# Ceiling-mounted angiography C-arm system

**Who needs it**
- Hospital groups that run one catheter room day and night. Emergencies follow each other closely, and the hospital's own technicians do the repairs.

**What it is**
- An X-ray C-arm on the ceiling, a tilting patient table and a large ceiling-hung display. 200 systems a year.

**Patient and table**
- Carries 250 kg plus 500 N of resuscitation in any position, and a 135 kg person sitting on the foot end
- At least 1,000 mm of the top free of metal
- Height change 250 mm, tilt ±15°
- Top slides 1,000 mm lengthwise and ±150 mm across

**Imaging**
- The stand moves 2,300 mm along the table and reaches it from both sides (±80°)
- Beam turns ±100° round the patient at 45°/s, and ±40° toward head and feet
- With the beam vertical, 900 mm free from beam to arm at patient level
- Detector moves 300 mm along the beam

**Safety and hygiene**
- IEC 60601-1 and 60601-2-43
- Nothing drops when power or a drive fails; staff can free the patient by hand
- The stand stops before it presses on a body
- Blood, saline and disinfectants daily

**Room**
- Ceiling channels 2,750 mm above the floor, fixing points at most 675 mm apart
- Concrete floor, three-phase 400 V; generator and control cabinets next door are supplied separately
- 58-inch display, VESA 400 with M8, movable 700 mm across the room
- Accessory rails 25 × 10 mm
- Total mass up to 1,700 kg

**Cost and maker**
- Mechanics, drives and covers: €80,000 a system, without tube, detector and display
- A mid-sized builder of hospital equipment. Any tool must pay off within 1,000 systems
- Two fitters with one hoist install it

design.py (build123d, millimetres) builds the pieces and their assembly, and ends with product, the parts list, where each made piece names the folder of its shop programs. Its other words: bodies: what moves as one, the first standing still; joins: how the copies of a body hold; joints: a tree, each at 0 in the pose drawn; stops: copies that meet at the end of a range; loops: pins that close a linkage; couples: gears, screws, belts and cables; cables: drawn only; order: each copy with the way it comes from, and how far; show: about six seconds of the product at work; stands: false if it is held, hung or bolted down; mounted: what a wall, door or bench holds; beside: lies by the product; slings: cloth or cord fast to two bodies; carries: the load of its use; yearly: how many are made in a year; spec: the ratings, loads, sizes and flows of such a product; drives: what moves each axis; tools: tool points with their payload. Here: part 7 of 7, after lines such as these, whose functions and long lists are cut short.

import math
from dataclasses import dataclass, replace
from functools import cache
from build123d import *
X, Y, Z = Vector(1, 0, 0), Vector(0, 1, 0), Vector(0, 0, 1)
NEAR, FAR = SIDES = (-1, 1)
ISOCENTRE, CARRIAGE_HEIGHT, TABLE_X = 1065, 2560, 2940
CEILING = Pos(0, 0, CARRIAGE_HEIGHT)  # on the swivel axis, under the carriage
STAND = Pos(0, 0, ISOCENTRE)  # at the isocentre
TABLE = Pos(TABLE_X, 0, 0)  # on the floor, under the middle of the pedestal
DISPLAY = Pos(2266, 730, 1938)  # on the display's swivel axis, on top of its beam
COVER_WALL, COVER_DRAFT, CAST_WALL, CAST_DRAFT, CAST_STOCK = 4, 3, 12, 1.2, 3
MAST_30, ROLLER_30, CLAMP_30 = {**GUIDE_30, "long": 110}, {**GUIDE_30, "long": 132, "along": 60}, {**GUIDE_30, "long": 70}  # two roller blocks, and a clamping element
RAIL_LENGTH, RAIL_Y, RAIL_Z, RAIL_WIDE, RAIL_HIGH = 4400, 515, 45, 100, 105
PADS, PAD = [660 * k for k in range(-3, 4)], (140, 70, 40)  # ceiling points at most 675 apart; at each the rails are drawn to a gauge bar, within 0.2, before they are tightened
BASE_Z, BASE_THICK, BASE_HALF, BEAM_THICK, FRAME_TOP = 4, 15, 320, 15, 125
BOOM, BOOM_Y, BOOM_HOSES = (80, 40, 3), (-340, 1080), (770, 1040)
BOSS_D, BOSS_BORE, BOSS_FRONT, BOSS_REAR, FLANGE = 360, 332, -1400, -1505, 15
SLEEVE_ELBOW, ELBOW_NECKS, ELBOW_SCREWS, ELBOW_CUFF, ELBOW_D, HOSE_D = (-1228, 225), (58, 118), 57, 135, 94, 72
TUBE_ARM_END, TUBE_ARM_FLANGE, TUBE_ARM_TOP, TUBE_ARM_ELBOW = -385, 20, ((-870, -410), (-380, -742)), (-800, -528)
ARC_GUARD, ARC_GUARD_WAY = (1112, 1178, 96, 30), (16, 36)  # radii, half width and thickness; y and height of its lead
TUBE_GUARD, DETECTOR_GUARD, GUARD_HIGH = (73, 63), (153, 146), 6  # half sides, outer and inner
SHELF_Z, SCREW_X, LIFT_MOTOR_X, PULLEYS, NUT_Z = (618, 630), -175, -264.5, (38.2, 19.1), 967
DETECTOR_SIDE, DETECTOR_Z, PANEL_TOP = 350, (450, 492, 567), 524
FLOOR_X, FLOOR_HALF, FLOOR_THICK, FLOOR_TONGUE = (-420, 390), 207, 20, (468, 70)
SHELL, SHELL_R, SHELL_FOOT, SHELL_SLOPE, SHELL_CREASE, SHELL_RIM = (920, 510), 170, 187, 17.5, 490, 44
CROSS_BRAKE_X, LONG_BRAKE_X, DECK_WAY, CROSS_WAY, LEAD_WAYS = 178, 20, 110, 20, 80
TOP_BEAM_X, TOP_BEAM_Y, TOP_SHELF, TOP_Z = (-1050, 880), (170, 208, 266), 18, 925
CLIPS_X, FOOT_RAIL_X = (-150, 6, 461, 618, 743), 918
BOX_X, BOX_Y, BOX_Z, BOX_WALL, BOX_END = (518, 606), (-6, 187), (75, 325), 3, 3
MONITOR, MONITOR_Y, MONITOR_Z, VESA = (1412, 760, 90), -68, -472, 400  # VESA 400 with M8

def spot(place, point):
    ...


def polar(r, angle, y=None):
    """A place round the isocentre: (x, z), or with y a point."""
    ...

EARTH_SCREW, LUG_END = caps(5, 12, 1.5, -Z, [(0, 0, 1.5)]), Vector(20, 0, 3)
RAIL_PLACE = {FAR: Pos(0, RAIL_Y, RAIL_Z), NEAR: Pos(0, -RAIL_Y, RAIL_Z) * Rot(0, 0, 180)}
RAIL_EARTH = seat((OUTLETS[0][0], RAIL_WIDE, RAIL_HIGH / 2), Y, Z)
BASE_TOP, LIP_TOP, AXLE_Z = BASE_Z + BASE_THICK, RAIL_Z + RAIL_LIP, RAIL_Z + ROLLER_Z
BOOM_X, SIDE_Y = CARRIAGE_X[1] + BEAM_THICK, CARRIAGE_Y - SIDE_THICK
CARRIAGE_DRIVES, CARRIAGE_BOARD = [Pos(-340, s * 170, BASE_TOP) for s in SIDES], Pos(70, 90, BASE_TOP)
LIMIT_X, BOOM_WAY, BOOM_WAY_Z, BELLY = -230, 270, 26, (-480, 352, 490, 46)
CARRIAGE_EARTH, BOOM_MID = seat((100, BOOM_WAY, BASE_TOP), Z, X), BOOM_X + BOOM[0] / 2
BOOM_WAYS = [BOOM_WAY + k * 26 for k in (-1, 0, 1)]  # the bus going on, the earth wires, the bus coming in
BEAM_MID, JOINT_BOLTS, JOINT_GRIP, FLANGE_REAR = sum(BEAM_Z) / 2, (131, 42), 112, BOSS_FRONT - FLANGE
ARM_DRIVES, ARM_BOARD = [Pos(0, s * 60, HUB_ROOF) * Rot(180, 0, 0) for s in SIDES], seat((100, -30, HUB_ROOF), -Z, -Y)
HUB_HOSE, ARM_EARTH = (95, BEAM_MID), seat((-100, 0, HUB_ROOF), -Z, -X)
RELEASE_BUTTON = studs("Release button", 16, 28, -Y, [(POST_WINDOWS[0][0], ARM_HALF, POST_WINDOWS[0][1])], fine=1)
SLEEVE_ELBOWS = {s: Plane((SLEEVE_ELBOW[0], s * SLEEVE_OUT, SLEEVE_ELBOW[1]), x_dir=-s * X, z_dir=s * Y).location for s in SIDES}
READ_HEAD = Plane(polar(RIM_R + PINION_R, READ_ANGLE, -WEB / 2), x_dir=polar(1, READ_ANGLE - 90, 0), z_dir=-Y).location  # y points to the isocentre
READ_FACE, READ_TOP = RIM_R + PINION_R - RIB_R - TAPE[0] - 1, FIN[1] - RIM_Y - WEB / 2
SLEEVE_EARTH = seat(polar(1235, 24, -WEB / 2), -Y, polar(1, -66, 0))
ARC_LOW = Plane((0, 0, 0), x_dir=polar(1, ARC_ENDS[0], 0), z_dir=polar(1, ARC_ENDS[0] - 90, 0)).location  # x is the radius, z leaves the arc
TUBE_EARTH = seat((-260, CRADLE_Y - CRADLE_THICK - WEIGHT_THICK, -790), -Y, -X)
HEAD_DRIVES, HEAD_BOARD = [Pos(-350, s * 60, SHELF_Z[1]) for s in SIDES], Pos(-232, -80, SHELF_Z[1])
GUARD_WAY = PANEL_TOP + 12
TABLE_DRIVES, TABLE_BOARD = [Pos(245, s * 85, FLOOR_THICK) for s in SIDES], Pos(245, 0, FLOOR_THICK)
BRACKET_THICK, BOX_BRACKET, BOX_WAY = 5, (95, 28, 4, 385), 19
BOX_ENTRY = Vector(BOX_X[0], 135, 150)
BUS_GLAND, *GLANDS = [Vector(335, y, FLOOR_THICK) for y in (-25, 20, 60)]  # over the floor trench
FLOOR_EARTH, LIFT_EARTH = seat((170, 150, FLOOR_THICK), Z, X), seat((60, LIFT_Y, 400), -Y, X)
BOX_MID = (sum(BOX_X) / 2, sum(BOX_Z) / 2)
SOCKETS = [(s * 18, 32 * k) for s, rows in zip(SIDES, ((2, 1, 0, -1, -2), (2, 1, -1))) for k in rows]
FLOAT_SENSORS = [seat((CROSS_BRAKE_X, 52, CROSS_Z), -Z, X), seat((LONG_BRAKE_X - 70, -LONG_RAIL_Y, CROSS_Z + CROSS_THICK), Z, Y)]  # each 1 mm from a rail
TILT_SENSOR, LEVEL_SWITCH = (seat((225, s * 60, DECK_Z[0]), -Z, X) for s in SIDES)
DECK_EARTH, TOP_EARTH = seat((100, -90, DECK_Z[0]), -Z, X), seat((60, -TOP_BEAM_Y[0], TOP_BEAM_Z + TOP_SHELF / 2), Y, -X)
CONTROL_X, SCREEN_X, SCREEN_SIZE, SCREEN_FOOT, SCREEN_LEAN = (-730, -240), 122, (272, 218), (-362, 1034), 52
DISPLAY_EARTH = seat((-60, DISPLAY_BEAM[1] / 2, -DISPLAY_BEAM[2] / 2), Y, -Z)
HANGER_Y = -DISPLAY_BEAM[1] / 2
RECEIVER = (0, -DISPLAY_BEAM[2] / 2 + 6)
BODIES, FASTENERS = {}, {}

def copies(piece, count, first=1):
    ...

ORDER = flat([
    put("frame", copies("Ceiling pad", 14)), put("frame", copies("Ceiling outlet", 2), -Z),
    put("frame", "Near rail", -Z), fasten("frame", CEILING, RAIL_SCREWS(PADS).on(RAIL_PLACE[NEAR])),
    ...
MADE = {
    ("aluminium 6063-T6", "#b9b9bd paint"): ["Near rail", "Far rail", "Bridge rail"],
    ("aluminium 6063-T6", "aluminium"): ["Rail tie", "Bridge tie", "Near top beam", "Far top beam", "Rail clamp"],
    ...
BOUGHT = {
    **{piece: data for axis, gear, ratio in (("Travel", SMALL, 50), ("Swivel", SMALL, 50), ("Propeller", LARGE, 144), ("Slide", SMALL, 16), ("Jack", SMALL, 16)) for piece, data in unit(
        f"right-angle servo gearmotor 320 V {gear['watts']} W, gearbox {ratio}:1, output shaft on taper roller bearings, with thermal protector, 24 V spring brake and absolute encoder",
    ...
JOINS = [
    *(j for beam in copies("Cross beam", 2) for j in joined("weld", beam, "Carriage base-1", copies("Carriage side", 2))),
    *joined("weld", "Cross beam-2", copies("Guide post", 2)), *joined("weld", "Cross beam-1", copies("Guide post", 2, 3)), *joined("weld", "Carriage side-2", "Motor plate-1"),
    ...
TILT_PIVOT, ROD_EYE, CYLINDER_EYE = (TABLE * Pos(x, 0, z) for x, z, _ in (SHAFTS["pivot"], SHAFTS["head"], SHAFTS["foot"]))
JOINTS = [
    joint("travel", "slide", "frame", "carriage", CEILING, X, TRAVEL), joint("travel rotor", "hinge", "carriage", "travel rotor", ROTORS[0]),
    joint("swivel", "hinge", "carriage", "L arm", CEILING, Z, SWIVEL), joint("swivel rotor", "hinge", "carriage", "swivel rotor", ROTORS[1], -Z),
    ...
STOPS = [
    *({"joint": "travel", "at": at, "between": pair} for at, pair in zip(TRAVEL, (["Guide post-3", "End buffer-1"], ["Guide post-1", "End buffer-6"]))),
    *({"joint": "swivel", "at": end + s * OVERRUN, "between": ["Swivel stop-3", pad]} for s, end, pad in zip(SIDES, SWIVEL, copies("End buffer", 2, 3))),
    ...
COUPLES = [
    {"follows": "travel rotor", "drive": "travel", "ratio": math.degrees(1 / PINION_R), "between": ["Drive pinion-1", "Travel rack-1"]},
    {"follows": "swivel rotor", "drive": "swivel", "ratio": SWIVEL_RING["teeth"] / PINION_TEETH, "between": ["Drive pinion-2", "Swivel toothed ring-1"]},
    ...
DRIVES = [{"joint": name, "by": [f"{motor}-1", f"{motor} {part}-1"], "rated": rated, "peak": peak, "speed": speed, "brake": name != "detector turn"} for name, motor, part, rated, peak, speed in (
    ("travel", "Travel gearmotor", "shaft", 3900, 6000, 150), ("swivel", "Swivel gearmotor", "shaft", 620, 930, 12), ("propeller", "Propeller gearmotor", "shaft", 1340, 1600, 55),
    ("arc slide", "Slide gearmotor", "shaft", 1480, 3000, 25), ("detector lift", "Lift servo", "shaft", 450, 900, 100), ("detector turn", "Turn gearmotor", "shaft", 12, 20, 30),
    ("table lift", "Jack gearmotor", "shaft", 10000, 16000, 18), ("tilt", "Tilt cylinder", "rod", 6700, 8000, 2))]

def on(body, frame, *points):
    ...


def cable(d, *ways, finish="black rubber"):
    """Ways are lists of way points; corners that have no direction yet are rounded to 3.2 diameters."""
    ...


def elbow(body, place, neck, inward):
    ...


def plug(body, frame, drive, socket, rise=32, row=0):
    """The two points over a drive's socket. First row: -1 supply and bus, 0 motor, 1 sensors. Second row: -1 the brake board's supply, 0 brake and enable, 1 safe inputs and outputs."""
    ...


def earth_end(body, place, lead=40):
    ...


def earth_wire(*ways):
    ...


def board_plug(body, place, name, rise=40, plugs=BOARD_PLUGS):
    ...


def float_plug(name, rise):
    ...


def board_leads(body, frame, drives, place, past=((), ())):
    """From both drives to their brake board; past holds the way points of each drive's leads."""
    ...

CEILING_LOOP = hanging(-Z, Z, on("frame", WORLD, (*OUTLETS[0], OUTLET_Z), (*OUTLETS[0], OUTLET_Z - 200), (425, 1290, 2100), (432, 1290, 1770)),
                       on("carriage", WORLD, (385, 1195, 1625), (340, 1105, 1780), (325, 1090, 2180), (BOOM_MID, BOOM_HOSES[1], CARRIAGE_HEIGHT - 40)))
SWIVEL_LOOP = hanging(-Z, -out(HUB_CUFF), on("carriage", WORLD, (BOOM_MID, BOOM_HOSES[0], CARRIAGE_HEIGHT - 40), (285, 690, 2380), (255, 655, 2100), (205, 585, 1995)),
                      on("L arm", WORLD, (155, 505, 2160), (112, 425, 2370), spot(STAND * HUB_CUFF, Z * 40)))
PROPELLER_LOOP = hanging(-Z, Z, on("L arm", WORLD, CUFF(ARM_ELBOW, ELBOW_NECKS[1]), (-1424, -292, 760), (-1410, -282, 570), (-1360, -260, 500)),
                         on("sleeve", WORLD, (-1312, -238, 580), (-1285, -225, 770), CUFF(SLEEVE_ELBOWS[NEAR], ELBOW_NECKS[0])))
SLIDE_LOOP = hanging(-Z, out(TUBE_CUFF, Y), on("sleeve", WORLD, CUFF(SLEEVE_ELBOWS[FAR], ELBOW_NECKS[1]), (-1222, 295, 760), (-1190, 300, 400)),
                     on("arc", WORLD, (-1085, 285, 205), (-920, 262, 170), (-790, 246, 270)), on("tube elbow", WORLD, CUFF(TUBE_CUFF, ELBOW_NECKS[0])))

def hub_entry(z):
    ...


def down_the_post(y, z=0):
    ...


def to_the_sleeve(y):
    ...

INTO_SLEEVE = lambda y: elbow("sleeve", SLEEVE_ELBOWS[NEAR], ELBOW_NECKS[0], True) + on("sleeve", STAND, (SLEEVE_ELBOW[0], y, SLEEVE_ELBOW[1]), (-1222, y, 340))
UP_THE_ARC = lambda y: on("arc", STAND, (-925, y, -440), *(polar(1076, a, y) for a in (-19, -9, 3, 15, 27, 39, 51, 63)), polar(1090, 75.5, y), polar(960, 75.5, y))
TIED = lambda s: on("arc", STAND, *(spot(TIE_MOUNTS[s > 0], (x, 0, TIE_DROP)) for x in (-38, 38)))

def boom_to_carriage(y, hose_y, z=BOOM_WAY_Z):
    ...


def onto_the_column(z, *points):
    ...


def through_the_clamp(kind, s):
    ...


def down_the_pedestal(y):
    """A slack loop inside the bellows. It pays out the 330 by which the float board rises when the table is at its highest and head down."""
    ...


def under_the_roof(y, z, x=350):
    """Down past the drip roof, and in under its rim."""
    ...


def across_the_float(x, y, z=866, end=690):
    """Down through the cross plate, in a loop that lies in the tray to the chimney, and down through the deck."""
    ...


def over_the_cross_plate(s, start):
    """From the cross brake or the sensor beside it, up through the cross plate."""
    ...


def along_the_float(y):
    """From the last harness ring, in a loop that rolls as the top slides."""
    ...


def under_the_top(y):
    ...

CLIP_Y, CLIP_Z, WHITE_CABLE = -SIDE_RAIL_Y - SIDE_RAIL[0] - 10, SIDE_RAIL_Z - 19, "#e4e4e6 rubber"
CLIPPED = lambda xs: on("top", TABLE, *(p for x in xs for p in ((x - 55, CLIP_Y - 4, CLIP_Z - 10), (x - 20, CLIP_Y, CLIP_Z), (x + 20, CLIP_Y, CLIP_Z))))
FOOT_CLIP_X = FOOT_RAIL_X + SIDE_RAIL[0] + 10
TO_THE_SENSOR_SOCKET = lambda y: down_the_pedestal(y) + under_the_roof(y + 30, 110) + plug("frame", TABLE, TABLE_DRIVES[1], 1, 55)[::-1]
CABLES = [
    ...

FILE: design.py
    # sensors
    cable(4, on("carriage", CEILING, (0, 0, BASE_Z), (0, 0, 50), (-40, -120, 80)) + plug("carriage", CEILING, CARRIAGE_DRIVES[0], 1, 26)[::-1]),
    *(cable(4, on("carriage", CEILING, (LIMIT_X, s * (SIDE_Y - 20), AXLE_Z), (LIMIT_X, s * 420, AXLE_Z)) + plug("carriage", CEILING, CARRIAGE_DRIVES[1], 1, 62)[::-1]) for s in SIDES),
    cable(4, on("L arm", STAND, (BOSS_FRONT + 20, 21, 0), (BOSS_FRONT + 20, 55, 30), (-1440, 55, 30), (-1445, 60, 360)) + down_the_post(80)[::-1] + plug("L arm", STAND, ARM_DRIVES[1], 1, 24)[::-1]),
    cable(4, plug("L arm", STAND, ARM_DRIVES[0], 1, 60) + down_the_post(-95) + to_the_sleeve(-95), PROPELLER_LOOP,
          INTO_SLEEVE(-80) + on("sleeve", STAND, *(polar(1240, a, -80) for a in (19, 26)), spot(READ_HEAD, (0, READ_FACE - 6, READ_TOP + 22)), spot(READ_HEAD, (0, READ_FACE - 6, READ_TOP)))),
    cable(3, over_the_cross_plate(FAR, 62) + across_the_float(5, 5.5, 840) + TO_THE_SENSOR_SOCKET(6)),
    cable(3, on("cross", TABLE, spot(FLOAT_SENSORS[1], (12, 0, 12)), spot(FLOAT_SENSORS[1], (70, 0, 12))) + across_the_float(-5, -5.5, 834) + TO_THE_SENSOR_SOCKET(10)),
    cable(3, on("tilt", TABLE, spot(TILT_SENSOR, (0, 0, 18)), spot(TILT_SENSOR, (0, 0, 50))) + down_the_pedestal(-60) + under_the_roof(-60, 110) + plug("frame", TABLE, TABLE_DRIVES[0], 1, 55)[::-1]),
    cable(3, on("display", DISPLAY, (RECEIVER[0], HANGER_Y - 2.5, RECEIVER[1] - 12), (RECEIVER[0], HANGER_Y - 2.5, -150), (RECEIVER[0] + 20, MONITOR_Y, -170))),
    # guards
    cable(5, on("arc", STAND, (-TUBE_GUARD[0], 12, -457), (-100, 12, -470), (-145, 12, -600), (-150, 12, -770), (-260, 20, -770)) + through_the_clamp("guard", FAR)[:2:-1]
          + on("arc", STAND, (TUBE_ARM_ELBOW[0], 28, TUBE_ARM_ELBOW[1])) + UP_THE_ARC(28) + TIED(FAR) + plug("arc", STAND, HEAD_DRIVES[0], 1, 80)[::-1]),
    cable(4, plug("arc", STAND, HEAD_DRIVES[1], 1, 50) + onto_the_column(0, (-66, 30, 900), (-66, 30, 606), (0, 6, 606)),
          on("detector", STAND, (0, 6, GUARD_WAY + 24), (0, 0, GUARD_WAY), (DETECTOR_GUARD[1] + 4, 0, GUARD_WAY), (DETECTOR_GUARD[1] + 4, 0, DETECTOR_Z[0] + COVER_WALL + GUARD_HIGH))),
    cable(4, on("table lift", TABLE, (-150, -247.5, SHELL_FOOT), (-150, -238, 500), (-150, -162, 500), (-150, -162, 330), (200, -150, 330)) + under_the_roof(-100, 95, 340)
          + plug("frame", TABLE, TABLE_DRIVES[0], 1, 40)[::-1]),
    cable(4, on("arc", STAND * ARC_LOW, *((r, *ARC_GUARD_WAY) for r in (ARC_GUARD[0], 1076))) + UP_THE_ARC(ARC_GUARD_WAY[0])[2:] + TIED(FAR) + plug("arc", STAND, HEAD_DRIVES[1], 1, 70, row=1)[::-1]),
    # brake boards, float board and hand releases
    *board_leads("carriage", CEILING, CARRIAGE_DRIVES, CARRIAGE_BOARD, ([(-40, -110, 76)], [(-60, 130, 76)])), *board_leads("L arm", STAND, ARM_DRIVES, ARM_BOARD),
    *board_leads("arc", STAND, HEAD_DRIVES, HEAD_BOARD, ([], [(-315, -15, SHELF_Z[1] + 57)])), *board_leads("frame", TABLE, TABLE_DRIVES, TABLE_BOARD),
    cable(4, board_plug("carriage", CEILING * CARRIAGE_BOARD, "hand release")[::-1] + boom_to_carriage(BOOM_WAYS[1], BOOM_HOSES[0], BOOM_WAY_Z + 5)[::-1], SWIVEL_LOOP,
          hub_entry(0) + down_the_post(95) + on("L arm", STAND, *(RELEASE_BUTTON.points[0] + Vector(0, -y, z) for y, z in ((80, 90), (80, 0), (RELEASE_BUTTON.length, 0))))),
    cable(7, float_plug("supply", 50)[::-1] + down_the_pedestal(0) + under_the_roof(0, 100) + board_plug("frame", TABLE * TABLE_BOARD, "float board", 70)),
    *(cable(4, float_plug(name, 60)[::-1] + down_the_pedestal(y) + under_the_roof(y, 118) + plug("frame", TABLE, drive, 1, 63, row=1)[::-1]) for name, y, drive in zip(("permit", "release"), (-48, 72), TABLE_DRIVES)),
    cable(5, on("tilt", TABLE, spot(LEVEL_SWITCH, (0, 0, 18)), spot(LEVEL_SWITCH, (0, 0, 45))) + float_plug("level switch", 35)),
    cable(4, over_the_cross_plate(NEAR, CLAMP_30["long"] / 2) + across_the_float(6, -4, 840, 684) + float_plug("brake 1", 56)),
    *(cable(4, on("cross", TABLE, (CROSS_WAY - 6 * s, s * TOP_BEAM_Y[0], 835)) + across_the_float(-6 * s, 1, 835, 673 + 5 * s) + float_plug(name, 67 - 5 * s)) for s, name in zip(SIDES, ("brake 2", "brake 3"))),

    # earth
    earth_wire(on("frame", CEILING * RAIL_PLACE[FAR] * RAIL_EARTH, LUG_END + X * (RAIL_HIGH / 2 + PAD[2] - LUG_END.X), LUG_END)),
    earth_wire(CEILING_LOOP, boom_to_carriage(BOOM_WAYS[1] + 3, BOOM_HOSES[1]) + earth_end("carriage", CEILING * CARRIAGE_EARTH)),
    earth_wire(earth_end("carriage", CEILING * CARRIAGE_EARTH)[::-1] + boom_to_carriage(BOOM_WAYS[1] - 3, BOOM_HOSES[0])[::-1], SWIVEL_LOOP,
               hub_entry(0) + on("L arm", STAND, (-160, 0, BEAM_MID)) + earth_end("L arm", STAND * ARM_EARTH)),
    earth_wire(earth_end("L arm", STAND * ARM_EARTH)[::-1] + on("L arm", STAND, (-180, -30, BEAM_MID)) + down_the_post(-30) + to_the_sleeve(-30), PROPELLER_LOOP,
               INTO_SLEEVE(-45) + on("sleeve", STAND, (-1168, -30, 385)) + earth_end("sleeve", STAND * SLEEVE_EARTH)),
    earth_wire(earth_end("sleeve", STAND * SLEEVE_EARTH)[::-1] + on("sleeve", STAND, (-1168, -30, 385)) + INTO_SLEEVE(-45)[:1:-1] + elbow("sleeve", SLEEVE_ELBOWS[FAR], ELBOW_NECKS[1], False), SLIDE_LOOP,
               through_the_clamp("lead", FAR) + on("arc", STAND, (-325, 50, -768)) + earth_end("arc", STAND * TUBE_EARTH, 30)),
    earth_wire(on("frame", TABLE, GLANDS[1] - Z * FLOOR_THICK, GLANDS[1] + Z * 50, (335, 112, 70), (296, 154, 60)) + earth_end("frame", TABLE * FLOOR_EARTH)),
    earth_wire(earth_end("frame", TABLE * FLOOR_EARTH)[::-1] + on("frame", TABLE, (260, 158, 70), (260, 158, 190), (320, 100, 230)) + on("table lift", TABLE, (200, 110, 330)) + earth_end("table lift", TABLE * LIFT_EARTH, 70)),
    earth_wire(earth_end("table lift", TABLE * LIFT_EARTH, 70)[::-1] + on("table lift", TABLE, (280, 100, 450)) + on("tilt", TABLE, (250, -90, 610)) + earth_end("tilt", TABLE * DECK_EARTH, 50)),
    earth_wire(earth_end("top", TABLE * TOP_EARTH, 25)[::-1] + along_the_float(-6.5) + across_the_float(0, -6.5) + on("tilt", TABLE, (190, -90, 690)) + earth_end("tilt", TABLE * DECK_EARTH, 50)),
    earth_wire(earth_end("display", DISPLAY * DISPLAY_EARTH, 100)[::-1] + on("display", DISPLAY, (-60, MONITOR_Y, -150))),
    # tableside modules and the connection box
    cable(7, on("top", TABLE, (CONTROL_X[1] + 20, CLIP_Y - 4, 880)) + CLIPPED(CLIPS_X[:2])[1:] + on("top", TABLE, (120, -320, 850), (212, -345, 865)), finish=WHITE_CABLE),
    cable(7, on("top", TABLE, (251, -325, 930), (300, -325, 905)) + CLIPPED(CLIPS_X[2:]) + on("top", TABLE, (860, CLIP_Y, 845), (FOOT_CLIP_X, CLIP_Y, CLIP_Z), (FOOT_CLIP_X, 300, CLIP_Z), (FOOT_CLIP_X, 300, 822))
          + under_the_top(0) + float_plug("tableside", 50), finish=WHITE_CABLE),
    cable(5, on("top", TABLE, (290, 340, 870), (290, 340, 826), (610, 335, 812), (FOOT_CLIP_X, 325, 815)) + under_the_top(6.5) + down_the_pedestal(GLANDS[0].Y) + on("frame", TABLE, GLANDS[0] + Z * 190, GLANDS[0] - Z * FLOOR_THICK), finish=WHITE_CABLE),
    *(cable(3, on("frame", TABLE, (400, 0, 0), (410, 0, 15), (495, 0, BOX_WAY), (505, BOX_ENTRY.Y, 60), BOX_ENTRY - X * 20, BOX_ENTRY + X * 30, *((BOX_MID[0] + x, BOX_Y[0] + y, BOX_MID[1] + z) for y in (46, 15)))) for x, z in SOCKETS),
]

product = {
    "name": "Ceiling-mounted angiography C-arm system",
    "yearly": 200,
    "pieces": {**{name: {"folder": name.lower().replace(" ", "_"), "material": material, "finish": finish} for (material, finish), names in MADE.items() for name in names}, **BOUGHT},
    "bodies": BODIES,
    "joins": JOINS,
    "joints": JOINTS,
    "stops": STOPS,
    "loops": [{"between": ["rod", "tilt"], "at": list(ROD_EYE.position), "axis": list(Y)}],
    "couples": COUPLES,
    "drives": DRIVES,
    "tools": [{"on": "Tabletop-1", "at": [TABLE_X - 1200, 0, TOP_Z], "payload_kg": 250}, {"on": "Flat detector-1", "at": [0, 0, ISOCENTRE + DETECTOR_Z[0]], "payload_kg": 1}],
    "slings": [["Bellows-1", "table lift", "tilt"], ["Slot band-1", "tilt", "cross"]],
    "cables": CABLES,
    "order": ORDER,
    "show": [
        {"move": {"travel": 780, "table lift": 30, "display slide": 400}, "seconds": 1.4},
        {"move": {"detector lift": -180, "detector turn": 90, "propeller": 65, "display turn": -20}, "seconds": 1.2},
        {"move": {"propeller": -65}, "seconds": 1.4},
        {"move": {"propeller": 0}, "seconds": 0.8},
        {"move": {"arc slide": 30, "long float": -250, "cross float": 50}, "seconds": 1.2},
        {"move": {"arc slide": -25}, "seconds": 1.2},
        {"move": dict.fromkeys(("arc slide", "long float", "cross float", "detector lift", "detector turn", "display turn"), 0), "seconds": 1},
        {"move": {"travel": 100, "swivel": 45, "table lift": 0, "tilt": -3}, "seconds": 1.2},
        {"move": dict.fromkeys(("travel", "swivel", "tilt", "display slide"), 0), "seconds": 1},
    ],
    "carries": [{"on": ["Tabletop-1"], "newtons": 2950}, {"on": ["Foot deck-1"], "newtons": 1350}],
    "stands": False,
    "mounted": [*copies("Ceiling pad", 14), *copies("Bridge pad", 4), *copies("Ceiling outlet", 2), "Floor plate-1"],
    "beside": ["Foot switch-1"],
    "spec": {"grams": 1540000, "volts": 400},
}
